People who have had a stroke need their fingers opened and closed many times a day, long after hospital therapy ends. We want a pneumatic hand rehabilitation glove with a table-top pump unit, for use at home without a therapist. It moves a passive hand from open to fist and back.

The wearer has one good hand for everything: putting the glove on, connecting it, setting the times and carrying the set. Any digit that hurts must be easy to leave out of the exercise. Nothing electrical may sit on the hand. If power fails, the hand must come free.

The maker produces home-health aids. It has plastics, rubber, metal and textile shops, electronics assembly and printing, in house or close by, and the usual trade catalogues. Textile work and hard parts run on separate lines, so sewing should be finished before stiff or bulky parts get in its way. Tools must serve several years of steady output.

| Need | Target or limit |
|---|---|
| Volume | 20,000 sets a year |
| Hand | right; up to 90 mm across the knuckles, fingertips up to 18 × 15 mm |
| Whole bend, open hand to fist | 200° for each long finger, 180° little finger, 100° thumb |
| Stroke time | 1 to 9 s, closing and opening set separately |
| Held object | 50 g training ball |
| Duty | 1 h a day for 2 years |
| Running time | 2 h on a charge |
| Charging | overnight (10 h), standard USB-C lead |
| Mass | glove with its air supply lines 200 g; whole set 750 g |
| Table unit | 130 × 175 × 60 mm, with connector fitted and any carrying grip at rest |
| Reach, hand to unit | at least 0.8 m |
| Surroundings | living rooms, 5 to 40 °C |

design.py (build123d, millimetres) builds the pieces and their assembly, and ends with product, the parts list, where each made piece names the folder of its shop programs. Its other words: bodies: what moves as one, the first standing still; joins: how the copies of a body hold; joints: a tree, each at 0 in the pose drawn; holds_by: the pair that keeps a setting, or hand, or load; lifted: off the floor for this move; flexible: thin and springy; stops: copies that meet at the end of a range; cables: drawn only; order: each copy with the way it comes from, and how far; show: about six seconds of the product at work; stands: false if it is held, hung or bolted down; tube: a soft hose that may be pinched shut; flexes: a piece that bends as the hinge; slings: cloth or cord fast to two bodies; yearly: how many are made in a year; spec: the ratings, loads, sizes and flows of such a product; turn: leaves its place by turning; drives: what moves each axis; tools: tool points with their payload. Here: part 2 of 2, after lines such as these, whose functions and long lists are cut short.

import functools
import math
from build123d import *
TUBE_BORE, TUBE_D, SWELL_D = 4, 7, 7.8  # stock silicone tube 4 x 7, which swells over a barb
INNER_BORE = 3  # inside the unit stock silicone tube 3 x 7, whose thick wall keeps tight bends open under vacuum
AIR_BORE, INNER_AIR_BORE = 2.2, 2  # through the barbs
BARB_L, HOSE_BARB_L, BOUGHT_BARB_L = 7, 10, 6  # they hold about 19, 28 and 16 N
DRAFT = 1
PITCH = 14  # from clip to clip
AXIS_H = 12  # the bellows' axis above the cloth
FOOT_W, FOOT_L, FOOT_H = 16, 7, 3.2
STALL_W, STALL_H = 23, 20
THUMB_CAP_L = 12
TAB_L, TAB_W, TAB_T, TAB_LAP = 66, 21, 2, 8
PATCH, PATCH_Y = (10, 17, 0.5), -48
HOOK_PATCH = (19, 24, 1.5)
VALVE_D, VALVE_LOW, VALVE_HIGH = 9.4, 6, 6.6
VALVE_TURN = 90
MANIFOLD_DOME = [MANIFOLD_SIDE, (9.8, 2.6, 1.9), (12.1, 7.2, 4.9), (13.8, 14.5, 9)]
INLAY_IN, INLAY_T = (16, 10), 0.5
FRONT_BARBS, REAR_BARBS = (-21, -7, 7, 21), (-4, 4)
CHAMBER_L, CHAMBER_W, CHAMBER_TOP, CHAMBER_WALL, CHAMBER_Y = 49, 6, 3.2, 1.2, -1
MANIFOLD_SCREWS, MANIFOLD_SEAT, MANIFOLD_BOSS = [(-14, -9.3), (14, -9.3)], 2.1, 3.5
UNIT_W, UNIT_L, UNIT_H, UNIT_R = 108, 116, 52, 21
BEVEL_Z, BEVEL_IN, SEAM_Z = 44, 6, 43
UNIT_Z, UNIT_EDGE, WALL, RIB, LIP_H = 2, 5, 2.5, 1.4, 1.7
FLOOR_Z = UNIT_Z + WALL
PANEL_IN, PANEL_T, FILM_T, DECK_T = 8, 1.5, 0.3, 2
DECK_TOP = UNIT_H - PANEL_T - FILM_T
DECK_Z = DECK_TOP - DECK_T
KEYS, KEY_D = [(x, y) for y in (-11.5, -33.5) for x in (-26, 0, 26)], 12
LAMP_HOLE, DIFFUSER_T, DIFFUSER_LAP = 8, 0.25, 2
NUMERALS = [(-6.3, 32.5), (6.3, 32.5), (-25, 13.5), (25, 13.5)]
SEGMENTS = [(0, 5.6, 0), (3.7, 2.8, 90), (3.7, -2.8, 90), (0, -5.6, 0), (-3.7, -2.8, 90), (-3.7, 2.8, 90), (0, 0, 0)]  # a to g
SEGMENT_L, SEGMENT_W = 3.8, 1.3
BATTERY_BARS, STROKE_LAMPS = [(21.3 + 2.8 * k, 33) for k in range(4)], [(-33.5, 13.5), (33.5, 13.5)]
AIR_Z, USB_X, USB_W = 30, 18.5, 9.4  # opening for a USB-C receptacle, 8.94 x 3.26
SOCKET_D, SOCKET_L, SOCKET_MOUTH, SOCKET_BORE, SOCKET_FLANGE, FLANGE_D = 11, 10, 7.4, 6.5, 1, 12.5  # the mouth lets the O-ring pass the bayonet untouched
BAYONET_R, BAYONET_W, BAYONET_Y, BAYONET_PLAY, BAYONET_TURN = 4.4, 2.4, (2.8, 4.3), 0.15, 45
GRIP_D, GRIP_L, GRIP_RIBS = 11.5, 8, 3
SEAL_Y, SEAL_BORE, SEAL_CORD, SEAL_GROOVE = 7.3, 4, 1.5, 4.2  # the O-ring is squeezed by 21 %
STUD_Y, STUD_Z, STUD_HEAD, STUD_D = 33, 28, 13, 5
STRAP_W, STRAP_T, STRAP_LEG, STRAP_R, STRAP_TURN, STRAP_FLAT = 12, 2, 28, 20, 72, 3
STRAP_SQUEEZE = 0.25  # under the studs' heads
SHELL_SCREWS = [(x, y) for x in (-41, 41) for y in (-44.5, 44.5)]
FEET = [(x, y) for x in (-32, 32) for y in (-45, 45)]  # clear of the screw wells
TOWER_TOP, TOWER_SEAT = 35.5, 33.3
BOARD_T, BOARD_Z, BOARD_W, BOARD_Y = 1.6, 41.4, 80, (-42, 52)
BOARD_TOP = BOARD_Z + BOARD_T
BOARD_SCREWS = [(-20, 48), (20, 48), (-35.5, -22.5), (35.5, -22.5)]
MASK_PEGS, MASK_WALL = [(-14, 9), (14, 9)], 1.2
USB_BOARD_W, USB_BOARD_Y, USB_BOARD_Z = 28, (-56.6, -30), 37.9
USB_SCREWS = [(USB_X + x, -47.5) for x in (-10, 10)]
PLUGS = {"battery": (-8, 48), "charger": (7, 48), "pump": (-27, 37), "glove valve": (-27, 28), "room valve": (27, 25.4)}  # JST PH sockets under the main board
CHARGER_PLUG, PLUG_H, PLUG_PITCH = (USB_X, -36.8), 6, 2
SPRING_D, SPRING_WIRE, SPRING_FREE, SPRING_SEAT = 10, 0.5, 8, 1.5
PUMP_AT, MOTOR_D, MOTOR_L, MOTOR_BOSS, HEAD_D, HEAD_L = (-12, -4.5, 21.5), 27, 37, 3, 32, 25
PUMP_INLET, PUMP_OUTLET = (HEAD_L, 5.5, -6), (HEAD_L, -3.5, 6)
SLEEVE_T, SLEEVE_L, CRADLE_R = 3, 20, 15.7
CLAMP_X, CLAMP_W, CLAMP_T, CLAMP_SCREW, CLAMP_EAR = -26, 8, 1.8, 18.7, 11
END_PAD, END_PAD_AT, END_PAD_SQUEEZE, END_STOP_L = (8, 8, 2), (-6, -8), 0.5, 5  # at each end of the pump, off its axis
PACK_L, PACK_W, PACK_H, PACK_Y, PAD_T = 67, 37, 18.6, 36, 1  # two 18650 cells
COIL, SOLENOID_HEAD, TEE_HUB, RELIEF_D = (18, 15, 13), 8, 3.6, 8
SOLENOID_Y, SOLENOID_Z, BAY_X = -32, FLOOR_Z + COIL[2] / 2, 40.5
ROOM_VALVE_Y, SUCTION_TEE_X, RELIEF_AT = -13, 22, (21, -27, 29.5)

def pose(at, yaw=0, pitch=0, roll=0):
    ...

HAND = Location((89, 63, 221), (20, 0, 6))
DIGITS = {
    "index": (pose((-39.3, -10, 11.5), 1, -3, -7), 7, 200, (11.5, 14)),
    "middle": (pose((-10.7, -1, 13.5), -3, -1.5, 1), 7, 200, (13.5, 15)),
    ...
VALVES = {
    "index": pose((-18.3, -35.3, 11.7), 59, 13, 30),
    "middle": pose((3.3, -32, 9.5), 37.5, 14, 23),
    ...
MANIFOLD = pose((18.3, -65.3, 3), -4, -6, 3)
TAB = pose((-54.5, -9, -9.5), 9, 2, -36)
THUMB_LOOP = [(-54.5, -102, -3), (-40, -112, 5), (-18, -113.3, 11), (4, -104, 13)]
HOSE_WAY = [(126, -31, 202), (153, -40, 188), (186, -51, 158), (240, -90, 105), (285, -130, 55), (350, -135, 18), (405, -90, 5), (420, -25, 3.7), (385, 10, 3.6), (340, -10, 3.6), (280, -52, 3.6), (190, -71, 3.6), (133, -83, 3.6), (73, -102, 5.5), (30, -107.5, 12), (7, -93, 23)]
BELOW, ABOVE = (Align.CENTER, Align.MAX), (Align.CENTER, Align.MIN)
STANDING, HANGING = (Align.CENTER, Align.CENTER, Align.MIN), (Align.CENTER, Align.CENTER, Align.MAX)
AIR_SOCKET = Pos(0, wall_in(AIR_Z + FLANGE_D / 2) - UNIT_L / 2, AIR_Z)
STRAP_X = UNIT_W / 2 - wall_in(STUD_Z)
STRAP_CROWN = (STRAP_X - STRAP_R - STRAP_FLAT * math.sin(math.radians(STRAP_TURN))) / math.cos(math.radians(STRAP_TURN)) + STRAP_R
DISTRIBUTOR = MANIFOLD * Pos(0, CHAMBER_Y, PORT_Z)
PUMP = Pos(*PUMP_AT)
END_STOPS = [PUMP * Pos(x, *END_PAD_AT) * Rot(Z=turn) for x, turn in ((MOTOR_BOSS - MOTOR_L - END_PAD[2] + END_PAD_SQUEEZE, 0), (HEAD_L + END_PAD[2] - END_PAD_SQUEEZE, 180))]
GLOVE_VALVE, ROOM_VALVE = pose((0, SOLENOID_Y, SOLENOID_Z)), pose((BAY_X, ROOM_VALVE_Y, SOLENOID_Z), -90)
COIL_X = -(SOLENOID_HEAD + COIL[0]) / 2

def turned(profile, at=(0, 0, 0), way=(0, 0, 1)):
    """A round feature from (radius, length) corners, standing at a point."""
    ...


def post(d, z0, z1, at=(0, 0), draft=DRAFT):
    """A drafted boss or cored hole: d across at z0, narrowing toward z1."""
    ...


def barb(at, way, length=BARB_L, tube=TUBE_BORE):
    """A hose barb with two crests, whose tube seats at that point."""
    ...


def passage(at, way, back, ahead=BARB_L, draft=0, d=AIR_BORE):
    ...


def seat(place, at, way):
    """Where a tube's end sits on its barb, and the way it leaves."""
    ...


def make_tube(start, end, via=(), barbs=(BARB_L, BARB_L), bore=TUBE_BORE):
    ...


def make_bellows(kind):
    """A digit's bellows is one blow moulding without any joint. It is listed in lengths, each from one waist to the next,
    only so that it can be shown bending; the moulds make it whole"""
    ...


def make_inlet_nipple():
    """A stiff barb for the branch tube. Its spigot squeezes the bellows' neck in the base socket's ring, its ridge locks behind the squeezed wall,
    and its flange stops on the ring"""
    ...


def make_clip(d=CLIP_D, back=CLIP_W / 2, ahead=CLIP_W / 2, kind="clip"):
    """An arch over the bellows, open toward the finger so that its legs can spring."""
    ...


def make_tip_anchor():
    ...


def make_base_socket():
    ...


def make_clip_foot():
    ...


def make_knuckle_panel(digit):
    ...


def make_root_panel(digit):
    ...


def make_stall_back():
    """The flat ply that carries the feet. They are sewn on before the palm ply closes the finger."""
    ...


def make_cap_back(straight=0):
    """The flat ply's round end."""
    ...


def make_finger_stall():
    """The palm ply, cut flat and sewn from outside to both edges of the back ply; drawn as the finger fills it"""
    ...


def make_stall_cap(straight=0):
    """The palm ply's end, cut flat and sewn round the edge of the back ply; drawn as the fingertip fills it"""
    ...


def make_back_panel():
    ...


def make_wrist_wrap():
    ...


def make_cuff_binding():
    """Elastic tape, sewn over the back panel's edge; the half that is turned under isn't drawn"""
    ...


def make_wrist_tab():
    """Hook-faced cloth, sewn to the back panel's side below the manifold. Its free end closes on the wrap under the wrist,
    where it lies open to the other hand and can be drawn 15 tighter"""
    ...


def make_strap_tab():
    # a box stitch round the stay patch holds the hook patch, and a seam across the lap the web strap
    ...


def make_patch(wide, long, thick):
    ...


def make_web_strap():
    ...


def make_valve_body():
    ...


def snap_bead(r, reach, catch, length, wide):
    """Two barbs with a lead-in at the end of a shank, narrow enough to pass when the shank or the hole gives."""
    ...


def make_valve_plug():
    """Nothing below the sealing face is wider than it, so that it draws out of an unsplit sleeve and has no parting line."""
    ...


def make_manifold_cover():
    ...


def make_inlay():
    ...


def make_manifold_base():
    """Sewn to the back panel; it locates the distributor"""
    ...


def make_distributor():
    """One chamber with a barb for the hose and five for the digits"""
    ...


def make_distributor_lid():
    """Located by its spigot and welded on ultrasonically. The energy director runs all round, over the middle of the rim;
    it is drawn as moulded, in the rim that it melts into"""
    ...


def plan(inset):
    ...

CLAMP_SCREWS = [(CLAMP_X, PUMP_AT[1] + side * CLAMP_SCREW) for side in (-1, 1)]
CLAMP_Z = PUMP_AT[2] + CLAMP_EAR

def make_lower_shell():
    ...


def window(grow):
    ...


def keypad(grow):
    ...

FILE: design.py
def make_upper_shell():
    bevel = math.degrees(math.atan2(BEVEL_IN, UNIT_H - BEVEL_Z))
    with BuildPart() as shell:
        with BuildSketch(Plane.XY.offset(BEVEL_Z)) as outside:
            add(plan(0))
        extrude(amount=UNIT_H - BEVEL_Z, taper=bevel)
        fillet(shell.faces().sort_by(Axis.Z)[-1].edges(), 1.5)
        extrude(outside.sketch, amount=SEAM_Z - BEVEL_Z)
        with BuildSketch(Plane.XY.offset(SEAM_Z)):
            add(plan(WALL / 2 + 0.15))
            with Locations((USB_X, -UNIT_L / 2)):
                Rectangle(USB_BOARD_W + 0.6, 3 * WALL, mode=Mode.SUBTRACT)
        extrude(amount=-LIP_H)
        with BuildSketch(Plane.XY.offset(BEVEL_Z - 0.5)) as inside:
            add(plan(WALL))
        extrude(amount=DECK_Z - BEVEL_Z + 0.5, taper=bevel, mode=Mode.SUBTRACT)
        extrude(inside.sketch, amount=-2 * LIP_H, mode=Mode.SUBTRACT)
        # recess for the face panel, and the display's window
        with BuildSketch(Plane.XY.offset(DECK_TOP)):
            add(plan(PANEL_IN - 0.15))
        extrude(amount=UNIT_H - DECK_TOP, mode=Mode.SUBTRACT)
        with BuildSketch(Plane.XY.offset(DECK_Z)):
            add(window(0))
        extrude(amount=DECK_T, mode=Mode.SUBTRACT)
        with BuildSketch(Plane.XY.offset(DECK_TOP)):  # a bed for the keys' diffuser
            add(keypad(0.2))
        extrude(amount=-DIFFUSER_T, mode=Mode.SUBTRACT)
        for at in KEYS:  # a seat for each touch spring, and within it a flared hole for the key's lamp
            add(post(SPRING_D + 2.4, DECK_Z + 0.5, DECK_Z - SPRING_SEAT, at))
            add(post(SPRING_D + 0.5, DECK_Z - SPRING_SEAT, DECK_Z, at), mode=Mode.SUBTRACT)
            add(turned([(0, 0), (LAMP_HOLE / 2, 0), (LAMP_HOLE / 2, DECK_T / 2), (KEY_D / 2, DECK_T), (0, DECK_T)], (*at, DECK_Z)), mode=Mode.SUBTRACT)
        # bosses for the lower shell and both boards
        for places, d, pilot, end in ((SHELL_SCREWS, 6, 2.4, TOWER_TOP), (BOARD_SCREWS, 4.6, 1.8, BOARD_TOP), (USB_SCREWS, 4.6, 1.8, USB_BOARD_Z + BOARD_T)):
            for at in places:
                add(post(d, end, DECK_Z + 0.5, at, -DRAFT))
                add(post(pilot, end, DECK_Z + 0.4, at, 0.5), mode=Mode.SUBTRACT)
    return shell.part


def make_face_panel():
    with BuildPart() as panel:
        with BuildSketch():
            add(plan(PANEL_IN))
        extrude(amount=PANEL_T)
    return panel.part


def make_face_film():
    """Self-adhesive overlay on the clear panel; it lets light out at the display and the keys."""
    with BuildPart() as film:
        with BuildSketch():
            add(plan(PANEL_IN))
            add(window(0), mode=Mode.SUBTRACT)
            with Locations(*KEYS):
                Circle(KEY_D / 2, mode=Mode.SUBTRACT)
        extrude(amount=FILM_T)
    return film.part


def make_diffuser(outline):
    """Matt translucent film that spreads each lamp's light over its segment or key."""
    with BuildPart() as film:
        with BuildSketch():
            add(outline)
        extrude(amount=DIFFUSER_T)
    return film.part


def make_display_diffuser():
    return make_diffuser(window(-0.3))


def make_key_diffuser():
    return make_diffuser(keypad(0))


def make_light_mask():
    """A well for each lamp of the display."""
    high = DECK_TOP - BOARD_TOP - DIFFUSER_T
    with BuildPart() as mask:
        with BuildSketch():
            add(window(-0.15))
        extrude(amount=high, taper=DRAFT)
        with BuildSketch():
            add(window(-0.15 - MASK_WALL))
        extrude(amount=high - MASK_WALL, taper=DRAFT, mode=Mode.SUBTRACT)
        bars = sum(x for x, _ in BATTERY_BARS) / len(BATTERY_BARS), BATTERY_BARS[0][1]
        for places, wide, long in ((NUMERALS, 11.2, 15), ([bars], 12.4, 6.4), (STROKE_LAMPS, 8.4, 6.6)):
            with BuildSketch(Plane.XY.offset(high - MASK_WALL / 2)):
                with Locations(*places):
                    RectangleRounded(wide, long, 1)
            extrude(amount=MASK_WALL / 2 - high, taper=0.6)
        with BuildSketch():
            with Locations(*NUMERALS):
                with Locations(*(Location((x, y), turn) for x, y, turn in SEGMENTS)):
                    Rectangle(SEGMENT_L, SEGMENT_W)
            with Locations(*BATTERY_BARS):
                Rectangle(SEGMENT_W, SEGMENT_L)
            with Locations(*STROKE_LAMPS):
                Circle(2)
        extrude(amount=high, taper=0.6, mode=Mode.SUBTRACT)
        with BuildSketch():  # the islands between a numeral's wells are cored
            with Locations(*NUMERALS):
                with GridLocations(0, SEGMENTS[0][1], 1, 2):
                    RectangleRounded(4, 2.2, 0.5)
        extrude(amount=high - MASK_WALL, taper=DRAFT, mode=Mode.SUBTRACT)
        for at in MASK_PEGS:
            add([post(3.2, high - MASK_WALL / 2, 0, at), post(1.8, 0, -BOARD_T - 0.4, at, 3)])
    return mask.part


def board_outline():
    x, (front, rear) = BOARD_W / 2, BOARD_Y
    half = [(x - 6, front), (x, front + 6), (x, rear - 14), (x - 12, rear)]
    return half + [(-u, v) for u, v in half[::-1]]


def make_main_board():
    with BuildPart() as board:
        with BuildSketch():
            Polygon(*board_outline(), align=None)
            with Locations(*BOARD_SCREWS):
                Circle(1.2, mode=Mode.SUBTRACT)
            with Locations(*MASK_PEGS):
                Circle(1, mode=Mode.SUBTRACT)
        extrude(amount=BOARD_T)
    return board.part


def make_socket_board():
    with BuildPart() as board:
        with BuildSketch():
            with Locations((USB_X, USB_BOARD_Y[0])):
                Rectangle(USB_BOARD_W, USB_BOARD_Y[1] - USB_BOARD_Y[0], align=ABOVE)
            with Locations(*USB_SCREWS):
                Circle(1.2, mode=Mode.SUBTRACT)
        extrude(amount=BOARD_T)
    return board.part


def make_touch_spring():
    with BuildPart() as spring:
        Cylinder(SPRING_D / 2, DECK_Z - BOARD_TOP, align=STANDING)
        Hole(SPRING_D / 2 - SPRING_WIRE)
    return spring.part


def make_carry_strap():
    with BuildPart() as strap:
        with BuildSketch():
            with BuildLine():
                starts, ends = [], []
                for out in (0, STRAP_T):
                    leg = Line((STRAP_X + out, -STRAP_W / 2), (STRAP_X + out, STRAP_LEG))
                    corner = JernArc(leg @ 1, leg % 1, STRAP_R + out, STRAP_TURN)
                    flat = Line(corner @ 1, corner @ 1 + (corner % 1) * STRAP_FLAT)
                    crown = JernArc(flat @ 1, flat % 1, STRAP_CROWN + out, 90 - STRAP_TURN)
                    starts.append(leg @ 0)
                    ends.append(crown @ 1)
                Line(*starts)
                Line(*ends)
            make_face()
        extrude(amount=STRAP_W / 2, both=True)
        fillet(strap.edges().filter_by(Axis.X).group_by(Axis.Y)[0], STRAP_W / 2 - 0.5)
        with Locations(Plane.YZ.offset(STRAP_X)):
            Cylinder(STUD_D / 2 + 0.1, 3 * STRAP_T, mode=Mode.SUBTRACT)
        mirror(about=Plane.YZ)
    return strap.part


def make_strap_stud():
    r, grip = STUD_D / 2, STRAP_T - STRAP_SQUEEZE + WALL + 0.1
    with BuildPart() as stud:
        Cylinder(STUD_HEAD / 2, 2.5, align=STANDING)
        fillet(stud.edges().sort_by(Axis.Z)[-1], 1.8)
        Cylinder(r, grip, align=HANGING)
        add(snap_bead(r, 0.4, -grip, 2, 3), rotation=(0, 0, 90))
        Box(2.2, STUD_HEAD, 2 * grip, align=HANGING, mode=Mode.SUBTRACT)  # split snap shank
    return stud.part


def bayonet_face(play):
    with BuildSketch() as face:
        Circle(BAYONET_R + play)
        Rectangle(BAYONET_W + 2 * play, SOCKET_D, mode=Mode.INTERSECT)
    return face.sketch


def socket_bore():
    """The seal's bore, the passage, and two grooves that lead the plug's lugs in."""
    mouth, r, floor, step = SOCKET_MOUTH / 2, SOCKET_BORE / 2, SOCKET_L - 1.4, BAYONET_Y[1] + 0.2
    with BuildPart() as bore:
        add(turned([(0, -SOCKET_FLANGE), (mouth + 0.5, -SOCKET_FLANGE), (mouth + 0.05, -0.2), (mouth, step), (r + 0.03, step + 0.9), (r, floor),
                    (INNER_AIR_BORE / 2 + 0.1, floor), (INNER_AIR_BORE / 2, SOCKET_L + BARB_L), (0, SOCKET_L + BARB_L)], way=(0, 1, 0)))
        with BuildSketch(Plane.XZ.offset(SOCKET_FLANGE)):
            add(bayonet_face(BAYONET_PLAY + 0.03), rotation=BAYONET_TURN)
        extrude(amount=-SOCKET_FLANGE - BAYONET_Y[0], taper=0.6)
    return bore.part


def make_air_socket():
    stop, flank = BAYONET_W / 2 + BAYONET_PLAY, Vector(0, SOCKET_D)
    apex = Vector(stop, -stop / math.tan(math.radians(BAYONET_TURN / 2)))
    with BuildPart() as socket:
        add(turned([(0, -SOCKET_FLANGE), (FLANGE_D / 2, -SOCKET_FLANGE), (FLANGE_D / 2, 0), (SOCKET_D / 2, 0), (SOCKET_D / 2, SOCKET_L - 0.8), (SOCKET_D / 2 - 0.8, SOCKET_L), (0, SOCKET_L)], way=(0, 1, 0)))
        add(barb((0, SOCKET_L, 0), (0, 1, 0), BARB_L, INNER_BORE))
        add(socket_bore(), mode=Mode.SUBTRACT)
        # the lugs lock clockwise in two windows; turned back to the other flank they stand in line with the grooves
        with BuildSketch(Plane.XZ.offset(-BAYONET_Y[1])):
            with PolarLocations(0, 2):
                Polygon(apex, apex + flank, apex + flank.rotate(Axis.Z, BAYONET_TURN), align=None)
        extrude(amount=BAYONET_Y[1] - BAYONET_Y[0], mode=Mode.SUBTRACT)
    return socket.part


def hose_plug_bore():
    return turned([(0, -GRIP_L - HOSE_BARB_L), (AIR_BORE / 2, -GRIP_L - HOSE_BARB_L), (AIR_BORE / 2 - 0.14, -3), (AIR_BORE / 2, SEAL_Y + 2), (0, SEAL_Y + 2)], way=(0, 1, 0))


def make_hose_plug():
    stem, r, step = SOCKET_MOUTH / 2 - BAYONET_PLAY, SOCKET_BORE / 2 - BAYONET_PLAY, (GRIP_L + 1) / GRIP_RIBS
    front, rear = SOCKET_FLANGE + BAYONET_Y[0] + BAYONET_PLAY, SOCKET_FLANGE + BAYONET_Y[1] - BAYONET_PLAY
    ribs = [corner for k in range(GRIP_RIBS) for y in [k * step - GRIP_L] for corner in ((GRIP_D / 2 - 1.3, y), (GRIP_D / 2, y + 0.4), (GRIP_D / 2, y + step - 1.4), (GRIP_D / 2 - 1.3, y + step - 1))]
    groove = [(r, SEAL_Y - 1), (SEAL_GROOVE / 2, SEAL_Y - 0.95), (SEAL_GROOVE / 2, SEAL_Y + 0.95), (r, SEAL_Y + 1)]
    with BuildPart() as plug:
        add(turned([(0, -GRIP_L), *ribs, (stem, 0), (stem, rear + 0.1), (r, rear + 0.6), *groove, (r, SEAL_Y + 1.6), (r - 0.4, SEAL_Y + 2), (0, SEAL_Y + 2)], way=(0, 1, 0)))
        with BuildSketch(Plane.XZ.offset(-rear)):
            add(bayonet_face(0))
        extrude(amount=rear - front)
        add(barb((0, -GRIP_L, 0), (0, -1, 0), HOSE_BARB_L))
        add(hose_plug_bore(), mode=Mode.SUBTRACT)
    return plug.part


def make_pump_clamp():
    """A saddle over the motor's foam sleeve"""
    with BuildPart() as clamp:
        with BuildSketch(Plane.YZ):
            Circle(CRADLE_R + CLAMP_T)
            with Locations((0, CLAMP_EAR)):
                Rectangle(4 * CRADLE_R, 4 * CRADLE_R, align=BELOW, mode=Mode.SUBTRACT)
                Rectangle(2 * CLAMP_SCREW + 7, CLAMP_T, align=ABOVE)
            Circle(CRADLE_R, mode=Mode.SUBTRACT)
        extrude(amount=CLAMP_W / 2, both=True)
        with Locations((0, 0, CLAMP_EAR + CLAMP_T)):
            with GridLocations(0, 2 * CLAMP_SCREW, 1, 2):
                Hole(1.6)
    return clamp.part


def make_pump_sleeve():
    with BuildPart() as sleeve:
        with BuildSketch(Plane.YZ):
            Circle(MOTOR_D / 2 + SLEEVE_T)
            Circle(MOTOR_D / 2, mode=Mode.SUBTRACT)
            Polygon((0, 0), (MOTOR_D, -MOTOR_D * math.tan(math.radians(2))), (MOTOR_D, 0), align=None, mode=Mode.SUBTRACT)
        extrude(amount=SLEEVE_L / 2, both=True)
    return sleeve.part


def make_battery_pad():
    with BuildPart() as pad:
        with BuildSketch():
            RectangleRounded(PACK_L - 12, PACK_W - 12, 2)
        extrude(amount=PAD_T)
    return pad.part


# ---------------------------------------------------------------- bought parts
def make_pump_motor():
    can = MOTOR_L - MOTOR_BOSS
    with BuildPart() as motor:
        add(turned([(0, 0), (MOTOR_D / 2, 0), (MOTOR_D / 2, can - 1), (MOTOR_D / 2 - 1, can), (4, can), (4, MOTOR_L), (0, MOTOR_L)], way=(-1, 0, 0)))
        with Locations((1.5 - MOTOR_L, 0, 8)):
            with GridLocations(0, 10, 1, 2):
                Box(3, 2, 0.5)  # solder tags
    return motor.part


def make_pump_head():
    """Eccentric housing, three-cup diaphragm, valve plate and cover; outlet above, inlet below."""
    r = HEAD_D / 2
    seams = [corner for x in (11, 17, 21) for corner in ((r, x - 0.3), (r - 0.4, x), (r, x + 0.3))]
    with BuildPart() as head:
        add(turned([(0, 0), (r, 0), *seams, (r, HEAD_L - 1), (r - 1, HEAD_L), (0, HEAD_L)], way=(1, 0, 0)))
        for at in (PUMP_INLET, PUMP_OUTLET):
            add(barb(at, (1, 0, 0), BOUGHT_BARB_L, INNER_BORE))
            add(passage(at, (1, 0, 0), 4, d=INNER_AIR_BORE), mode=Mode.SUBTRACT)
        with BuildSketch(Plane.YZ.offset(HEAD_L)):
            with PolarLocations(r - 3.5, 3, 45):
                Circle(1.8)
        extrude(amount=1.2)
    return head.part


def make_solenoid():
    """Common port on top, normally closed port ahead, normally open port behind the coil."""
    half = SOLENOID_HEAD / 2
    with BuildPart() as valve:
        with Locations((-half - COIL[0] / 2, 0, 0)):
            Box(*COIL)
            Box(COIL[0] - 2.4, COIL[1] - 2, COIL[2], mode=Mode.SUBTRACT)
            Cylinder(COIL[1] / 2 - 1.2, COIL[0], rotation=(0, 90, 0))
        Box(SOLENOID_HEAD, SOLENOID_HEAD + 1, SOLENOID_HEAD)
        for at, way in (((half, 0, 0), (1, 0, 0)), ((-half - COIL[0], 0, 0), (-1, 0, 0)), ((0, 0, half), (0, 0, 1))):
            add(barb(at, way, BOUGHT_BARB_L, INNER_BORE))
            add(passage(at, way, 2, d=INNER_AIR_BORE), mode=Mode.SUBTRACT)
    return valve.part


def make_tee():
    with BuildPart() as tee:
        Box(2 * TEE_HUB, 2 * TEE_HUB, 2 * TEE_HUB)
        for way in ((1, 0, 0), (-1, 0, 0), (0, 0, 1)):
            add(barb(Vector(way) * TEE_HUB, way, BOUGHT_BARB_L, INNER_BORE))
        add(passage((0, 0, 0), (1, 0, 0), TEE_HUB + BARB_L, TEE_HUB + BARB_L, d=INNER_AIR_BORE), mode=Mode.SUBTRACT)
        add(post(INNER_AIR_BORE - 0.1, TEE_HUB + BARB_L, 0, draft=0), mode=Mode.SUBTRACT)
    return tee.part


def make_relief_valve():
    r = RELIEF_D / 2
    with BuildPart() as valve:
        add(turned([(0, 3), (r, 3), (r, -8), (r + 0.5, -8), (r + 0.5, -13), (1, -13), (1, -11), (0, -11)]))
        for side in (-1, 1):
            add(barb((side * r, 0, 0), (side, 0, 0), BOUGHT_BARB_L, INNER_BORE))
        add(passage((0, 0, 0), (1, 0, 0), r + BARB_L, r + BARB_L, d=INNER_AIR_BORE), mode=Mode.SUBTRACT)
    return valve.part


def make_battery():
    with BuildPart() as pack:
        with BuildSketch(Plane.YZ):
            SlotOverall(PACK_W, PACK_H)
        extrude(amount=PACK_L / 2, both=True)
        chamfer(pack.edges().filter_by(Plane.YZ), 0.8)
    return pack.part


def make_screw(d, length, head, high):
    return turned([(0, -length), (0.3, -length), (d / 2, 0.8 * d - length), (d / 2, 0), (head / 2, 0), (head / 2, 0.58 * high), (head / 3, high), (0, high)])


def make_o_ring():
    with BuildPart() as ring:
        Torus((SEAL_BORE + SEAL_CORD) / 2, SEAL_CORD / 2)
    return ring.part


def make_rubber_foot():
    return turned([(0, 0), (4.5, 0), (3.8, -UNIT_Z), (0, -UNIT_Z)])


# ---------------------------------------------------------------- where things go
def station(digit, k, z=0):
    """The place of a digit's k-th band, counted from its base socket."""
    return HAND * DIGITS[digit][0] * Pos(0, k * PITCH, z)


def each(first, short=0, step=1):
    """(digit, band) from the first band to so many short of the tip."""
    return [(digit, k) for digit, (_, groups, *_) in DIGITS.items() for k in range(first, groups - short + 1, step)]


ROOTS = [(digit, 0) for digit in DIGITS]
TIPS = [(digit, DIGITS[digit][1]) for digit in DIGITS]
# For each piece of the digits, the bands at which its copies stand. A group of folds ends at its band; panels and stalls lie to both sides of theirs.
BANDS = {"Clip foot": each(0), "Base socket": ROOTS, "Clip": each(1, 1), "Tip anchor": TIPS,
         "Bellows root": [(digit, 1) for digit in DIGITS], "Bellows middle": each(2, 1), "Bellows tip": TIPS,
         "Inlet nipple": ROOTS, "Finger stall": each(4, 1, 2), "Finger cap": TIPS[:4], "Thumb cap": TIPS[4:],
         "Stall back": each(4, 1, 2), "Finger cap back": TIPS[:4], "Thumb cap back": TIPS[4:],
         **{f"{digit.title()} root panel": [(digit, 0)] for digit in DIGITS}, **{f"{digit.title()} knuckle panel": [(digit, 2)] for digit in DIGITS}}


def along(piece, shift=0, z=0):
    return [station(digit, k + shift, z) for digit, k in BANDS[piece]]


def make_branch_tube(digit):
    return make_tube(seat(VALVES[digit], (0, VALVE_D / 2, 0), (0, 1, 0)), seat(DIGITS[digit][0], (0, 0, 0), (0, -1, 0)))


def make_feed_tube(digit):
    valve = seat(VALVES[digit], (0, -VALVE_D / 2, 0), (0, -1, 0))
    if digit == "thumb":
        return make_tube(valve, seat(DISTRIBUTOR, (REAR_BARBS[0], -CHAMBER_W / 2, 0), (0, -1, 0)), [*THUMB_LOOP, (DISTRIBUTOR * Pos(REAR_BARBS[0], -19)).position], (BARB_L, HOSE_BARB_L))
    return make_tube(valve, seat(DISTRIBUTOR, (FRONT_BARBS[list(DIGITS).index(digit)], CHAMBER_W / 2, 0), (0, 1, 0)))


HOSE_PLUG = AIR_SOCKET * Pos(0, -SOCKET_FLANGE)
RELIEF, SUCTION_TEE = Pos(*RELIEF_AT), pose((SUCTION_TEE_X, SOLENOID_Y, SOLENOID_Z), pitch=-83)
PRESSURE_TEE = pose((BAY_X, PUMP_AT[1] + PUMP_OUTLET[1], PUMP_AT[2] + PUMP_OUTLET[2]), 90, -90)
RIGHT, LEFT, AHEAD, UP, DOWN = (1, 0, 0), (-1, 0, 0), (0, 1, 0), (0, 0, 1), (0, 0, -1)
COMMON, SHUT_PORT, OPEN_PORT = ((0, 0, SOLENOID_HEAD / 2), UP), ((SOLENOID_HEAD / 2, 0, 0), RIGHT), ((COIL_X - COIL[0] / 2, 0, 0), LEFT)
TEE_LEFT, TEE_RIGHT, TEE_BRANCH = ((Vector(leg) * TEE_HUB, leg) for leg in (LEFT, RIGHT, UP))


def make_hose():
    port = HAND * DISTRIBUTOR * Pos(REAR_BARBS[1], 0)
    return make_tube(seat(port, (0, -CHAMBER_W / 2, 0), (0, -1, 0)), seat(HOSE_PLUG, (0, -GRIP_L, 0), (0, -1, 0)), [(port * Pos(0.4, -18)).position, *HOSE_WAY], (HOSE_BARB_L, HOSE_BARB_L))


# One solenoid's common port leads to the glove, the other's to the room. Without power both lie on the pump's pressure side,
# so the glove is open to the room past no flap, and pressure and vacuum alike escape. With power a valve goes over to the suction side:
# the room valve to close the hand, the glove valve to open it.
INNER_TUBES = {
    "outlet": (seat(PUMP, PUMP_OUTLET, RIGHT), seat(PRESSURE_TEE, *TEE_BRANCH), []),
    "pressure": (seat(PRESSURE_TEE, *TEE_LEFT), seat(RELIEF, (RELIEF_D / 2, 0, 0), RIGHT), []),
    "closing": (seat(RELIEF, (-RELIEF_D / 2, 0, 0), LEFT), seat(GLOVE_VALVE, *OPEN_PORT), [(-1, -26, 30), (-15, -31.5, 30), (-28.5, -32, 31), (-35, -32, 27.5), (-37.5, -32, 21), (-35, -32, 14.5)]),
    "vent": (seat(PRESSURE_TEE, *TEE_RIGHT), seat(ROOM_VALVE, *OPEN_PORT), [(BAY_X, 13, 30.5), (BAY_X, 21.5, 27), (BAY_X, 24, 19.5), (BAY_X, 21.5, 14)]),
    "suction": (seat(PUMP, PUMP_INLET, RIGHT), seat(SUCTION_TEE, *TEE_BRANCH), [(25.5, -2, 14), (27.5, -10.5, 12.5), (24.5, -16.5, 12.5)]),
    "opening": (seat(GLOVE_VALVE, *SHUT_PORT), seat(SUCTION_TEE, *TEE_LEFT), []),
    "intake": (seat(ROOM_VALVE, *SHUT_PORT), seat(SUCTION_TEE, *TEE_RIGHT), []),
    "socket": (seat(GLOVE_VALVE, *COMMON), seat(AIR_SOCKET, (0, SOCKET_L, 0), AHEAD), []),
}


def make_inner_tube(name):
    return make_tube(*INNER_TUBES[name], (BOUGHT_BARB_L, BARB_L if name == "socket" else BOUGHT_BARB_L), INNER_BORE)


if __name__ == "__main__":
    foot, socket, clip, anchor = make_clip_foot(), make_base_socket(), make_clip(), make_tip_anchor()
    root, middle, tip = make_bellows("root"), make_bellows("middle"), make_bellows("tip")
    nipple, stall, cap, tee, end_pad = make_inlet_nipple(), make_finger_stall(), make_stall_cap(), make_tee(), make_patch(*END_PAD)
    stall_back, cap_back, valve_body, valve_plug = make_stall_back(), make_cap_back(), make_valve_body(), make_valve_plug()
    stud, spring, solenoid, rubber_foot = make_strap_stud(), make_touch_spring(), make_solenoid(), make_rubber_foot()
    large_screw, small_screw = make_screw(2.9, 9.5, 5.5, 2.4), make_screw(2.2, 6.5, 4.2, 1.8)
    assembly = Compound(children=[
        Location() * make_lower_shell(),  # Lower shell-1
        Location() * make_upper_shell(),  # Upper shell-1
        Pos(0, 0, DECK_TOP) * make_face_panel(),  # Face panel-1
        Pos(0, 0, DECK_TOP + PANEL_T) * make_face_film(),  # Face film-1
        Pos(0, 0, DECK_TOP - DIFFUSER_T) * make_display_diffuser(),  # Display diffuser-1
        Pos(0, 0, DECK_TOP - DIFFUSER_T) * make_key_diffuser(),  # Key diffuser-1
        Pos(0, 0, BOARD_TOP) * make_light_mask(),  # Light mask-1
        Pos(0, 0, BOARD_Z) * make_main_board(),  # Main board-1
        Pos(0, 0, USB_BOARD_Z) * make_socket_board(),  # Socket board-1
        *[Pos(*at, BOARD_TOP) * spring for at in KEYS],  # Touch spring
        *[Pos(*at, z) * Rot(X=180) * small_screw for places, z in ((BOARD_SCREWS, BOARD_Z), (USB_SCREWS, USB_BOARD_Z)) for at in places],  # Board screw
        *[Pos(*at, TOWER_SEAT) * Rot(X=180) * large_screw for at in SHELL_SCREWS],  # Shell screw
        *[Pos(*at, UNIT_Z) * rubber_foot for at in FEET],  # Rubber foot
        Pos(0, STUD_Y, STUD_Z) * make_carry_strap(),  # Carry strap-1
        *[Pos(side * (STRAP_X + STRAP_T - STRAP_SQUEEZE), STUD_Y, STUD_Z) * Rot(Y=side * 90) * stud for side in (-1, 1)],  # Strap stud
        PUMP * make_pump_motor(),  # Pump motor-1
        PUMP * make_pump_head(),  # Pump head-1
        Pos(CLAMP_X, *PUMP_AT[1:]) * make_pump_sleeve(),  # Pump sleeve-1
        Pos(CLAMP_X, *PUMP_AT[1:]) * make_pump_clamp(),  # Pump clamp-1
        *[Pos(*at, CLAMP_Z + CLAMP_T) * large_screw for at in CLAMP_SCREWS],  # Clamp screw
        *[place * Rot(Y=90) * end_pad for place in END_STOPS],  # Pump end pad
        *[place * solenoid for place in (GLOVE_VALVE, ROOM_VALVE)],  # Solenoid valve
        *[place * tee for place in (SUCTION_TEE, PRESSURE_TEE)],  # Tee
        RELIEF * make_relief_valve(),  # Relief valve-1
        Location() * make_inner_tube("outlet"),  # Outlet tube-1
        Location() * make_inner_tube("pressure"),  # Pressure tube-1
        Location() * make_inner_tube("suction"),  # Suction tube-1
        Location() * make_inner_tube("closing"),  # Closing tube-1
        Location() * make_inner_tube("opening"),  # Opening tube-1
        Location() * make_inner_tube("vent"),  # Vent tube-1
        Location() * make_inner_tube("intake"),  # Intake tube-1
        Location() * make_inner_tube("socket"),  # Socket tube-1
        Pos(0, PACK_Y, FLOOR_Z) * make_battery_pad(),  # Battery pad-1
        Pos(0, PACK_Y, FLOOR_Z + PAD_T + PACK_H / 2) * make_battery(),  # Battery-1
        AIR_SOCKET * make_air_socket(),  # Air socket-1
        HOSE_PLUG * make_hose_plug(),  # Hose plug-1
        HOSE_PLUG * Pos(0, SEAL_Y) * Rot(X=90) * make_o_ring(),  # Plug seal-1
        Location() * make_hose(),  # Hose-1
        HAND * make_back_panel(),  # Back panel-1
        HAND * make_wrist_wrap(),  # Wrist wrap-1
        HAND * make_cuff_binding(),  # Cuff binding-1
        HAND * make_wrist_tab(),  # Wrist tab-1
        HAND * TAB * make_strap_tab(),  # Strap tab-1
        HAND * TAB * make_web_strap(),  # Web strap-1
        HAND * TAB * Pos(0, PATCH_Y, -HOOK_PATCH[2]) * make_patch(*HOOK_PATCH),  # Hook patch-1
        HAND * TAB * Pos(0, PATCH_Y, TAB_T) * make_patch(*PATCH),  # Stay patch-1
        station("index", 0, -AXIS_H) * make_root_panel("index"),  # Index root panel-1
        station("middle", 0, -AXIS_H) * make_root_panel("middle"),  # Middle root panel-1
        station("ring", 0, -AXIS_H) * make_root_panel("ring"),  # Ring root panel-1
        station("little", 0, -AXIS_H) * make_root_panel("little"),  # Little root panel-1
        station("thumb", 0, -AXIS_H) * make_root_panel("thumb"),  # Thumb root panel-1
        station("index", 1, -AXIS_H) * make_knuckle_panel("index"),  # Index knuckle panel-1
        station("middle", 1, -AXIS_H) * make_knuckle_panel("middle"),  # Middle knuckle panel-1
        station("ring", 1, -AXIS_H) * make_knuckle_panel("ring"),  # Ring knuckle panel-1
        station("little", 1, -AXIS_H) * make_knuckle_panel("little"),  # Little knuckle panel-1
        station("thumb", 1, -AXIS_H) * make_knuckle_panel("thumb"),  # Thumb knuckle panel-1
        *[place * stall_back for place in along("Stall back", -1, -AXIS_H)],  # Stall back
        *[place * cap_back for place in along("Finger cap back", 0, -AXIS_H)],  # Finger cap back
        station(*TIPS[-1], -AXIS_H) * make_cap_back(THUMB_CAP_L),  # Thumb cap back-1
        *[place * stall for place in along("Finger stall", -1, -AXIS_H)],  # Finger stall
        *[place * cap for place in along("Finger cap", 0, -AXIS_H)],  # Finger cap
        station(*TIPS[-1], -AXIS_H) * make_stall_cap(THUMB_CAP_L),  # Thumb cap-1
        *[place * foot for place in along("Clip foot", 0, -AXIS_H)],  # Clip foot
        *[place * socket for place in along("Base socket")],  # Base socket
        *[place * nipple for place in along("Inlet nipple")],  # Inlet nipple
        *[place * clip for place in along("Clip")],  # Clip
        *[place * anchor for place in along("Tip anchor")],  # Tip anchor
        *[place * root for place in along("Bellows root", -1)],  # Bellows root
        *[place * middle for place in along("Bellows middle", -1)],  # Bellows middle
        *[place * tip for place in along("Bellows tip", -1)],  # Bellows tip
        *[HAND * place * valve_body for place in VALVES.values()],  # Valve body
        *[HAND * place * valve_plug for place in VALVES.values()],  # Valve plug
        HAND * make_branch_tube("index"),  # Index branch tube-1
        HAND * make_branch_tube("middle"),  # Middle branch tube-1
        HAND * make_branch_tube("ring"),  # Ring branch tube-1
        HAND * make_branch_tube("little"),  # Little branch tube-1
        HAND * make_branch_tube("thumb"),  # Thumb branch tube-1
        HAND * make_feed_tube("index"),  # Index feed tube-1
        HAND * make_feed_tube("middle"),  # Middle feed tube-1
        HAND * make_feed_tube("ring"),  # Ring feed tube-1
        HAND * make_feed_tube("little"),  # Little feed tube-1
        HAND * make_feed_tube("thumb"),  # Thumb feed tube-1
        HAND * MANIFOLD * make_manifold_base(),  # Manifold base-1
        HAND * MANIFOLD * make_manifold_cover(),  # Manifold cover-1
        HAND * MANIFOLD * Pos(0, 0, MANIFOLD_DOME[-1][0] - INLAY_T) * make_inlay(),  # Inlay-1
        HAND * DISTRIBUTOR * make_distributor(),  # Distributor-1
        HAND * DISTRIBUTOR * Pos(0, 0, CHAMBER_TOP) * make_distributor_lid(),  # Distributor lid-1
        *[HAND * MANIFOLD * Pos(*at, MANIFOLD_SEAT) * Rot(X=180) * small_screw for at in MANIFOLD_SCREWS],  # Manifold screw
    ])


# ---------------------------------------------------------------- the product
def copy(digit, k, *pieces):
    """The name of the copy of one of these pieces at a digit's k-th band."""
    return next((f"{piece}-{BANDS[piece].index((digit, k)) + 1}" for piece in pieces if (digit, k) in BANDS[piece]), None)


def folds(digit, k):
    return copy(digit, k, "Bellows root", "Bellows middle", "Bellows tip")


def holder(digit, k):
    return copy(digit, k, "Base socket", "Clip", "Tip anchor")


def cloth(digit, k):
    return copy(digit, k, f"{digit.title()} root panel", f"{digit.title()} knuckle panel", "Stall back", "Finger cap back", "Thumb cap back")


def palm_ply(digit, k):
    return copy(digit, k, "Finger stall", "Finger cap", "Thumb cap")


def link(digit, k):
    return f"{digit} link {k}" if k > 0 else "frame"


def point(place, *at):
    return [round(v, 3) for v in (place * Pos(*at)).position]


def way(place, *direction):
    return [round(v, 6) for v in seat(place, (0, 0, 0), direction).direction]


def put(copies, direction=UP, travel=60):
    return {"put": [copies] if isinstance(copies, str) else list(copies), "from": list(direction), "travel": travel}


def numbered(piece, count):
    return [f"{piece}-{n + 1}" for n in range(count)]


def made(material, finish, *names):
    return {name: {"folder": name.lower().replace(" ", "_"), "material": material, "finish": finish} for name in names}


def lead(colours, *through):
    """Wires of 24 AWG side by side, through (point, direction, step from wire to wire)."""
    return [{"d": 1.2, "finish": f"{colour} plastic",
             "through": [["frame", list(Vector(at) + Vector(step) * (n - (len(colours) - 1) / 2)), list(direction)] for at, direction, step in through]}
            for n, colour in enumerate(colours)]


def plug(name):
    return (*PLUGS[name], BOARD_Z - PLUG_H), UP, (PLUG_PITCH, 0, 0)


def slack(*turns):
    """A loop laid on the battery through (x, y, direction), so that the top tilts open with its leads plugged in."""
    return [((x, y, PACK_TOP + 2.5), direction, UPRIGHT) for x, y, direction in turns]

def coil_lead(place, side, socket, *through):
    """From one side of a solenoid's coil, at the floor."""
    return lead(("red", "black"), (point(place, COIL_X - 1, side * COIL[1] / 2, 1.5 - COIL[2] / 2), way(place, 0, side, 0), Vector(way(place, *RIGHT)) * FLAT[0]), *through, plug(socket))


def digit_joins(digit):
    joins, groups, n = [], DIGITS[digit][1], list(DIGITS).index(digit) + 1
    for k in range(groups + 1):
        foot = copy(digit, k, "Clip foot")
        joins += [[foot, cloth(digit, j), "sew"] for j in ((k - 1, k, k + 1) if k % 2 else (k,)) if cloth(digit, j)]
        joins += [[holder(digit, k), foot, "snap"]]
        joins += [[holder(digit, k), held, "snap" if k else "press"] for held in (folds(digit, k), folds(digit, k + 1)) if held]
        if palm_ply(digit, k):
            joins += [[palm_ply(digit, k), other, "sew"] for other in (cloth(digit, k), palm_ply(digit, k + 1), palm_ply(digit, k + 2)) if other]
    joins += [[cloth(digit, 0), "Back panel-1", "sew"], [cloth(digit, groups), cloth(digit, groups - 1), "sew"]]
    branch, feed, nipple = f"{digit.title()} branch tube-1", f"{digit.title()} feed tube-1", f"Inlet nipple-{n}"  # "press": a tube is stretched over its barb
    return joins + [[nipple, folds(digit, 1), "press"], [branch, nipple, "press"], [branch, f"Valve body-{n}", "press"], [feed, f"Valve body-{n}", "press"], [feed, "Distributor-1", "press"]]


def digit_steps(digit):
    """Sew the feet to the digit's back ply while it lies flat, and only then the palm ply round its edge.
    Aside, push the base socket over the bellows' dry neck, press the wetted nipple in while a fork in the first groove holds the bellows,
    and put the other holders on; they snap onto the feet when all sewing is done."""
    place, bands = station(digit, 0), range(DIGITS[digit][1] + 1)
    up, ahead, behind = way(place, *UP), way(place, *AHEAD), way(place, 0, -1, 0)
    return [{"group": f"{digit} palm ply", "steps": [put(palm_ply(digit, k), ahead, 20) for k in bands if palm_ply(digit, k)]},
            {"group": digit, "steps": [*(put(cloth(digit, k), ahead, 20) for k in bands if cloth(digit, k)),
                                       *(put(copy(digit, k, "Clip foot"), up, 10) for k in bands), put(f"@{digit} palm ply", way(place, *DOWN), 25)]},
            {"group": f"{digit} bellows", "steps": [*(put(folds(digit, k), ahead, 20) for k in bands[1:]), put(holder(digit, 0), behind, 10), put(copy(digit, 0, "Inlet nipple"), behind, 15),
                                                    put([holder(digit, k) for k in bands[1:]], up, 25)]}]


BACK, OFF_MANIFOLD, OFF_TAB = way(HAND, *UP), way(HAND * MANIFOLD, *UP), way(HAND * TAB, *UP)
FLAT, UPRIGHT, PACK_TOP = (1.3, 0, 0), (0, 0, 1.3), FLOOR_Z + PAD_T + PACK_H
ORANGE, BLACK, WHITE = "#f07c28 fabric", "#141416 fabric", "#f2f2ee plastic"
INNER_ENDS = {"Outlet": ("Pump head-1", "Tee-2"), "Pressure": ("Tee-2", "Relief valve-1"), "Closing": ("Relief valve-1", "Solenoid valve-1"), "Vent": ("Tee-2", "Solenoid valve-2"),
              "Suction": ("Pump head-1", "Tee-1"), "Opening": ("Solenoid valve-1", "Tee-1"), "Intake": ("Solenoid valve-2", "Tee-1"), "Socket": ("Solenoid valve-1", "Air socket-1")}
BENDS = {f"{digit} {k}": DIGITS[digit][2] / DIGITS[digit][1] for digit, k in each(1)}
PINCH = 17  # the bend of each group of folds at which index and thumb meet


def curl(angle, shut=()):
    """One pressure bends every group of folds alike, in each digit whose valve is open."""
    return {f"{digit} {k}": 0 if digit in shut else angle for digit, k in each(1)}


product = {
    "name": "Pneumatic hand rehabilitation glove with pump unit",
    "yearly": 20000,
    "pieces": {
        **made("ABS", WHITE, "Lower shell", "Upper shell", "Manifold cover", "Manifold base", "Distributor", "Distributor lid", "Air socket", "Pump clamp"),
        **made("ABS", "#4a4540 plastic", "Light mask"),
        **made("acrylic", "clear", "Face panel"),
        **made("PET", "#0a0b10 plastic", "Face film"),
        **made("PET", "#4a4540 clear", "Display diffuser"),
        **made("PET", "#d5d9e2 plastic", "Key diffuser"),
        **made("PC", "#45484c plastic", "Inlay"),
        **made("FR4", "green", "Main board", "Socket board"),
        **made("spring steel", "nickel", "Touch spring"),
        **made("silicone", "#222426 rubber", "Carry strap"),
        **made("acetal (POM)", WHITE, "Strap stud", "Valve plug", "Hose plug"),
        **made("LDPE", WHITE, "Valve body"),  # the linear kind, which grease doesn't crack
        **made("foam", "#303030 foam", "Pump sleeve", "Pump end pad", "Battery pad"),
        **made("acetal (POM)", "#1c1d22 plastic", "Clip", "Tip anchor", "Base socket", "Clip foot", "Inlet nipple"),
        **{name: {**piece, "flexible": True} for name, piece in made("LDPE", "#18181a rubber", "Bellows root", "Bellows middle", "Bellows tip").items()},
        # "fabric" is neoprene faced with stretch jersey
        **made("fabric", BLACK, "Back panel", "Wrist wrap", "Cuff binding", "Hook patch", *(f"{digit.title()} root panel" for digit in DIGITS)),
        **made("fabric", ORANGE, "Stall back", "Finger cap back", "Thumb cap back", "Finger stall", "Finger cap", "Thumb cap",
               "Strap tab", "Stay patch", "Web strap", "Wrist tab", *(f"{digit.title()} knuckle panel" for digit in DIGITS)),
        **{f"{digit.title()} {kind} tube": {"bought": "silicone tube 4 x 7", "material": "silicone", "finish": "#202124 rubber", "tube": TUBE_D, "flexible": True} for digit in DIGITS for kind in ("branch", "feed")},
        "Hose": {"bought": "silicone hose 4 x 7, 1 m", "material": "silicone", "finish": "#202124 rubber", "tube": TUBE_D, "flexible": True},
        **{f"{name} tube": {"bought": "silicone tube 3 x 7", "material": "silicone", "finish": "#d8dcdc rubber", "tube": TUBE_D, "flexible": True} for name in INNER_ENDS},
        "Pump motor": {"bought": "diaphragm air pump with brushed motor 3.7 V 4.5 W, 5 L/min, +100 / -60 kPa", "material": "steel", "finish": "zinc steel", "grams": 95},
        "Pump head": {"bought": "diaphragm air pump with brushed motor 3.7 V 4.5 W, 5 L/min, +100 / -60 kPa", "material": "ABS", "finish": "#e8e2cc plastic", "grams": 30},
        "Solenoid valve": {"bought": "3/2 solenoid air valve 3.7 V 0.9 W", "material": "steel", "finish": "zinc steel", "grams": 18},
        "Tee": {"bought": "barbed tee for tube of bore 3", "material": "PP", "finish": WHITE, "grams": 0.5},
        "Relief valve": {"bought": "in-line relief valve 80 kPa for tube of bore 3", "material": "PP", "finish": "#3a6ea8 plastic", "grams": 2},
        "Battery": {"bought": "lithium-ion pack 2 x 18650 3.7 V 7000 mAh with protection and thermistor", "material": "steel", "finish": "#2a62c9 plastic", "grams": 105},
        "Plug seal": {"bought": "ORING 4x1.5", "material": "rubber NBR"},
        "Rubber foot": {"bought": "FOOT 9x2"},
        "Shell screw": {"bought": "TAPPING 2.9x9.5"},
        "Clamp screw": {"bought": "TAPPING 2.9x9.5"},
        "Board screw": {"bought": "TAPPING 2.2x6.5"},
        "Manifold screw": {"bought": "TAPPING 2.2x6.5"},
    },
    "bodies": {
        "frame": ["Lower shell-1", *numbered("Bellows root", len(DIGITS))],
        **{link(digit, k): [name for name in (copy(digit, k, "Clip foot"), holder(digit, k), folds(digit, k + 1), cloth(digit, k), palm_ply(digit, k)) if name] for digit, k in each(1)},
        **{f"{digit} handle": [f"Valve plug-{n + 1}"] for n, digit in enumerate(VALVES)},
        "strap": ["Carry strap-1"],
    },
    "joins": [
        *(join for digit in DIGITS for join in digit_joins(digit)),
        # The wrap is sewn at the thumb side only. The wrist tab hooks onto its loops, and the hook patch onto the back panel's; both open, and are drawn shut
        ["Wrist wrap-1", "Back panel-1", "sew"], ["Cuff binding-1", "Back panel-1", "sew"], ["Wrist tab-1", "Back panel-1", "sew"],
        ["Web strap-1", "Wrist wrap-1", "sew"], ["Strap tab-1", "Web strap-1", "sew"], ["Hook patch-1", "Strap tab-1", "sew"], ["Stay patch-1", "Strap tab-1", "sew"],
        ["Thumb root panel-1", "Wrist wrap-1", "sew"], ["Index root panel-1", "Middle root panel-1", "sew"],
        ["Manifold base-1", "Back panel-1", "sew"], ["Inlay-1", "Manifold cover-1", "glue"],
        ["Distributor lid-1", "Distributor-1", "weld"],  # ultrasonic
        ["Hose-1", "Distributor-1", "press"], ["Hose-1", "Hose plug-1", "press"],  # on barbs, like the inner tubes
        ["Plug seal-1", "Air socket-1", "press"], ["Plug seal-1", "Hose plug-1", "press"],  # the ring only seals and brakes; the bayonet holds the plug and lets it go
        *([f"{name} tube-1", end, "press"] for name, ends in INNER_ENDS.items() for end in ends),
        ["Air socket-1", "Lower shell-1", "glue"], ["Face panel-1", "Upper shell-1", "glue"], ["Face film-1", "Face panel-1", "glue"],
        ["Battery pad-1", "Lower shell-1", "glue"], ["Battery-1", "Battery pad-1", "glue"], ["Pump sleeve-1", "Pump motor-1", "glue"],
        ["Display diffuser-1", "Light mask-1", "glue"], ["Key diffuser-1", "Upper shell-1", "glue"],
        *([name, "Lower shell-1", "glue"] for name in numbered("Solenoid valve", 2) + numbered("Pump end pad", 2) + numbered("Rubber foot", 4)),
        *([name, "Lower shell-1", "snap"] for name in numbered("Strap stud", 2)),
        *([f"Valve plug-{n + 1}", f"Valve body-{n + 1}", "snap"] for n in range(len(VALVES))),  # the plug still turns
        *([name, "Main board-1", "solder"] for name in numbered("Touch spring", len(KEYS))),  # by a wire tail through the pad, which isn't drawn
    ],
    "joints": [
        # A digit is one soft axis. Nothing but stretch cloth joins its feet, so on a hand it turns about the wearer's own joints, which set its range:
        # in a fist the cloth over a long finger grows by 32 mm, a third, at about 6 N, and the room along the finger's axis keeps its 98 mm.
        # The hinges are those of the empty glove, whose cloth needn't stretch: each group of folds takes an even share of the bend
        *({"name": f"{digit} {k}", "type": "hinge", "on": link(digit, k - 1), "moves": link(digit, k), "at": point(station(digit, k - 0.5), 0, 0, FOOT_H / 2 - AXIS_H),
           "axis": way(station(digit, k), *LEFT), "range": [0, round(BENDS[f"{digit} {k}"], 1)], "flexes": folds(digit, k)} for digit, k in each(1)),
        *({"name": f"{digit} valve", "type": "hinge", "on": "frame", "moves": f"{digit} handle", "at": point(HAND * place, 0, 0, 0), "axis": way(HAND * place, *DOWN),
           "range": [0, VALVE_TURN], "holds_by": [f"Valve plug-{n + 1}", f"Valve body-{n + 1}"]} for n, (digit, place) in enumerate(VALVES.items())),
        {"name": "carry strap", "type": "hinge", "on": "frame", "moves": "strap", "at": [0, STUD_Y, STUD_Z], "axis": list(RIGHT), "range": [-132, 135], "lifted": True, "holds_by": ["Carry strap-1", "Strap stud-1"]},
    ],
    "stops": [*({"joint": f"{digit} {k}", "at": 0, "between": [copy(digit, k, "Clip foot"), copy(digit, k - 1, "Clip foot")]} for digit, k in each(1)),
              *({"joint": f"{digit} valve", "at": at, "between": [f"Valve plug-{n + 1}", f"Valve body-{n + 1}"]} for n, digit in enumerate(VALVES) for at in (0, VALVE_TURN))],
    # A back ply is sewn to the feet at both its ends; a palm ply to its back ply, and to the next palm ply.
    "slings": [*([cloth(digit, k), link(digit, k - 1), link(digit, k + 1)] for digit, k in each(0, 1, 2)),
               *([palm_ply(digit, k), link(digit, k), link(digit, min(k + 2, DIGITS[digit][1]))] for digit, k in BANDS["Finger stall"])],
    # 133 mm2 of bellows pull with 8 N at -60 kPa, and push with 10.6 N at the relief valve's +80 kPa: 0.08 and 0.11 N m about the feet.
    # One pump drives all groups of folds together; none is commanded alone
    "drives": [{"joint": f"{digit} {k}", "by": [folds(digit, k), holder(digit, k)], "rated": 0.08, "peak": 0.11, "speed": round(BENDS[f"{digit} {k}"])} for digit, k in each(1)],
    "tools": [{"on": holder(digit, k), "at": point(station(digit, k), 0, 0, -AXIS_H - STALL_H), "payload_kg": 0.05} for digit, k in TIPS],  # a training ball
    # Rails: VBUS, 5 V 1 A from the USB-C socket to the charger; VBAT, 3.7 V 1.8 A from the protected pack through a 2.5 A fuse.
    # Pump, 1.2 A: MOSFETs Q1 and Q2, pump lead. Glove and room solenoid, 0.25 A each: Q3 and Q4, coil leads.
    # Pack thermistor: battery lead, then charger lead to the charger's TEMP pin. Six touch keys: springs on the controller's inputs.
    # The power key is the stop: the controller opens Q1 to Q4, and every digit comes to room pressure, in either stroke: through the unit if its valve is open, past the plug if it is shut. The glove itself has no wire.
    "cables": [
        *lead(("red", "white", "black"), ((22, PACK_Y - 6, PACK_TOP), (-1, 0, 0.6), (0, 1.3, 0)), *slack((4, 34, (-1, 1, 0)), (-3, 43, (-1, 1, 0))), plug("battery")),
        *lead(("red", "black"), ((PUMP_AT[0] - MOTOR_L + 0.8, PUMP_AT[1], PUMP_AT[2] + 8.3), UP, (0, 10, 0)), ((-44, 10, 36), (0, 1, -0.2), FLAT),
              *slack((-36, 34, (1, 2, 0)), (-20, 46, RIGHT), (-14, 41.5, (0, -1, 0)), (-20, 37, LEFT)), plug("pump")),
        *coil_lead(GLOVE_VALVE, 1, "glove valve", ((-14, 3, FLOOR_Z + 1.5), AHEAD, FLAT), ((-14, 13, 17), UP, FLAT), *slack((-8, 19, (1, 1, 0)), (-5, 23, AHEAD), (-10, 28, LEFT), (-20, 28, LEFT))),
        *coil_lead(ROOM_VALVE, -1, "room valve", ((27, 7, 9), (0, 1, 0.7), (-1.3, 0, 0)), ((27, 13, 19), UP, (-1.3, 0, 0)), *slack((32, 22, (1, 3, 0)), (35, 32, AHEAD), (31, 38, LEFT), (27, 32, (0, -1, 0)))),
        # from board to board, wholly within the top
        *lead(("red", "white", "yellow", "black"), ((*CHARGER_PLUG, USB_BOARD_Z - PLUG_H), DOWN, (PLUG_PITCH, 0, 0)), ((25.6, CHARGER_PLUG[1], 25), RIGHT, UPRIGHT), ((32.5, -35, 31), (0, 0.4, 1), (-1.3, 0, 0)),
              ((29, -25, 36.5), (-0.4, 1, 0), (-1.3, 0, 0)), ((18, 14, 35), (-0.3, 1, -0.1), (0, 0, -1.3)), ((8, 42, 30.5), AHEAD, FLAT), plug("charger")),
    ],
    "order": [
        {"group": "valve train", "steps": [put("Tee-1"), put("Opening tube-1", LEFT, 15), put("Intake tube-1", RIGHT, 15), put("Solenoid valve-1", LEFT, 15), put("Solenoid valve-2", AHEAD, 15)]},
        {"group": "pump", "steps": [put(["Pump motor-1", "Pump head-1"]), put("Pump sleeve-1", LEFT)]},
        {"group": "controller", "steps": [put("Main board-1"), put(numbered("Touch spring", len(KEYS))), put("Light mask-1"), put("Display diffuser-1")]},
        {"group": "top", "steps": [put("Upper shell-1"), put("Key diffuser-1"), put("Face panel-1"), put("Face film-1"), put("@controller", DOWN), put("Socket board-1", DOWN), put(numbered("Board screw", 6), DOWN)]},
        {"group": "plug", "steps": [put("Hose plug-1"), put("Plug seal-1", (0, 1, 0), 10)]},
        *(step for digit in DIGITS for step in digit_steps(digit)),
        *({"group": f"{digit} valve", "steps": [put(f"Valve body-{n + 1}"), put(f"Valve plug-{n + 1}", way(HAND * place, *UP), 20)]} for n, (digit, place) in enumerate(VALVES.items())),
        {"group": "distributor", "steps": [put("Distributor-1"), put("Distributor lid-1", OFF_MANIFOLD, 10)]},
        {"group": "tab", "steps": [put("Hook patch-1"), put("Strap tab-1", OFF_TAB, 10), put("Stay patch-1", OFF_TAB, 10)]},
        {"group": "glove", "steps": [
            put("Back panel-1"), put("Cuff binding-1", BACK), put("Manifold base-1", OFF_MANIFOLD),
            *(put(f"@{digit}", way(HAND, 0, 1, 0.3)) for digit in ("little", "ring", "index", "middle")),
            put("Wrist wrap-1", way(HAND, *DOWN)), put("Wrist tab-1", way(HAND, *RIGHT)), put("@thumb", way(HAND, *LEFT)), put("Web strap-1", way(HAND, -1, 1, 0)), put("@tab", OFF_TAB),
            *(put(f"@{digit} bellows", way(station(digit, 0), *UP), 25) for digit in DIGITS),
            put("@distributor", OFF_MANIFOLD),
            *(put(f"{digit.title()} feed tube-1", way(HAND * MANIFOLD, 0, -1 if digit == "thumb" else 1, 0), 10) for digit in DIGITS),
            put("Hose-1", way(HAND * MANIFOLD, 0, -1, 0), 20), put("Manifold cover-1", OFF_MANIFOLD), put(numbered("Manifold screw", 2), way(HAND * MANIFOLD, *DOWN), 10), put("Inlay-1", OFF_MANIFOLD),
            *({"put": [f"@{digit} valve"], "path": [list(Vector(way(HAND * place, *direction)) * travel) for direction, travel in ((AHEAD, 3), (UP, 40))]} for digit, place in VALVES.items()),
            *(put(f"{digit.title()} branch tube-1", way(HAND * place, *UP)) for digit, place in VALVES.items())]},
        put("Lower shell-1"), put("Air socket-1", (0, -1, 0), 25), put("Battery pad-1"), put("Battery-1"), put(numbered("Pump end pad", 2)),
        put("@valve train"), put("@pump"), put("Pump clamp-1"), put(numbered("Clamp screw", 2)),
        put("Socket tube-1"), put("Suction tube-1"), put("Outlet tube-1", RIGHT, 8), put("Tee-2", RIGHT, 6.5), put("Vent tube-1"), put("Pressure tube-1"), put("Relief valve-1", LEFT, 6.5), put("Closing tube-1"),
        put("@top"), put(numbered("Shell screw", 4), DOWN), put(numbered("Rubber foot", 4), DOWN),
        put("Carry strap-1", (0, 1, 0)), put("Strap stud-1", LEFT, 15), put("Strap stud-2", RIGHT, 15),
        {**put("@plug", (0, -1, 0), 20), "turn": {"at": point(AIR_SOCKET, 0, 0, 0), "axis": list(AHEAD), "angle": -BAYONET_TURN}}, put("@glove", (0, -1, 0), 20),
    ],
    "show": [{"light": True, "seconds": 0.3}, {"move": curl(PINCH), "seconds": 1.6}, {"move": curl(0), "seconds": 1.4},
             {"move": {"middle valve": VALVE_TURN, "little valve": VALVE_TURN}, "seconds": 0.7},
             {"move": curl(PINCH, ("middle", "little")), "seconds": 1.2}, {"move": curl(0), "seconds": 1}],
    "stands": False,  # the glove is worn; the unit stands on the table
    "spec": {
        "grams": 685,
        "volts": 3.7, "watts": 6.5, "run_hours": 2,
        "flows": [{"of": "air", "bar": 1, "in": point(AIR_SOCKET, 0, SOCKET_L + BARB_L, 0), "out": point(station(digit, k), 0, -1, 0), "open": {f"{digit} valve": 0}, "shut": {f"{digit} valve": VALVE_TURN}, "bore": 1.8} for digit, k in TIPS],
    },
}
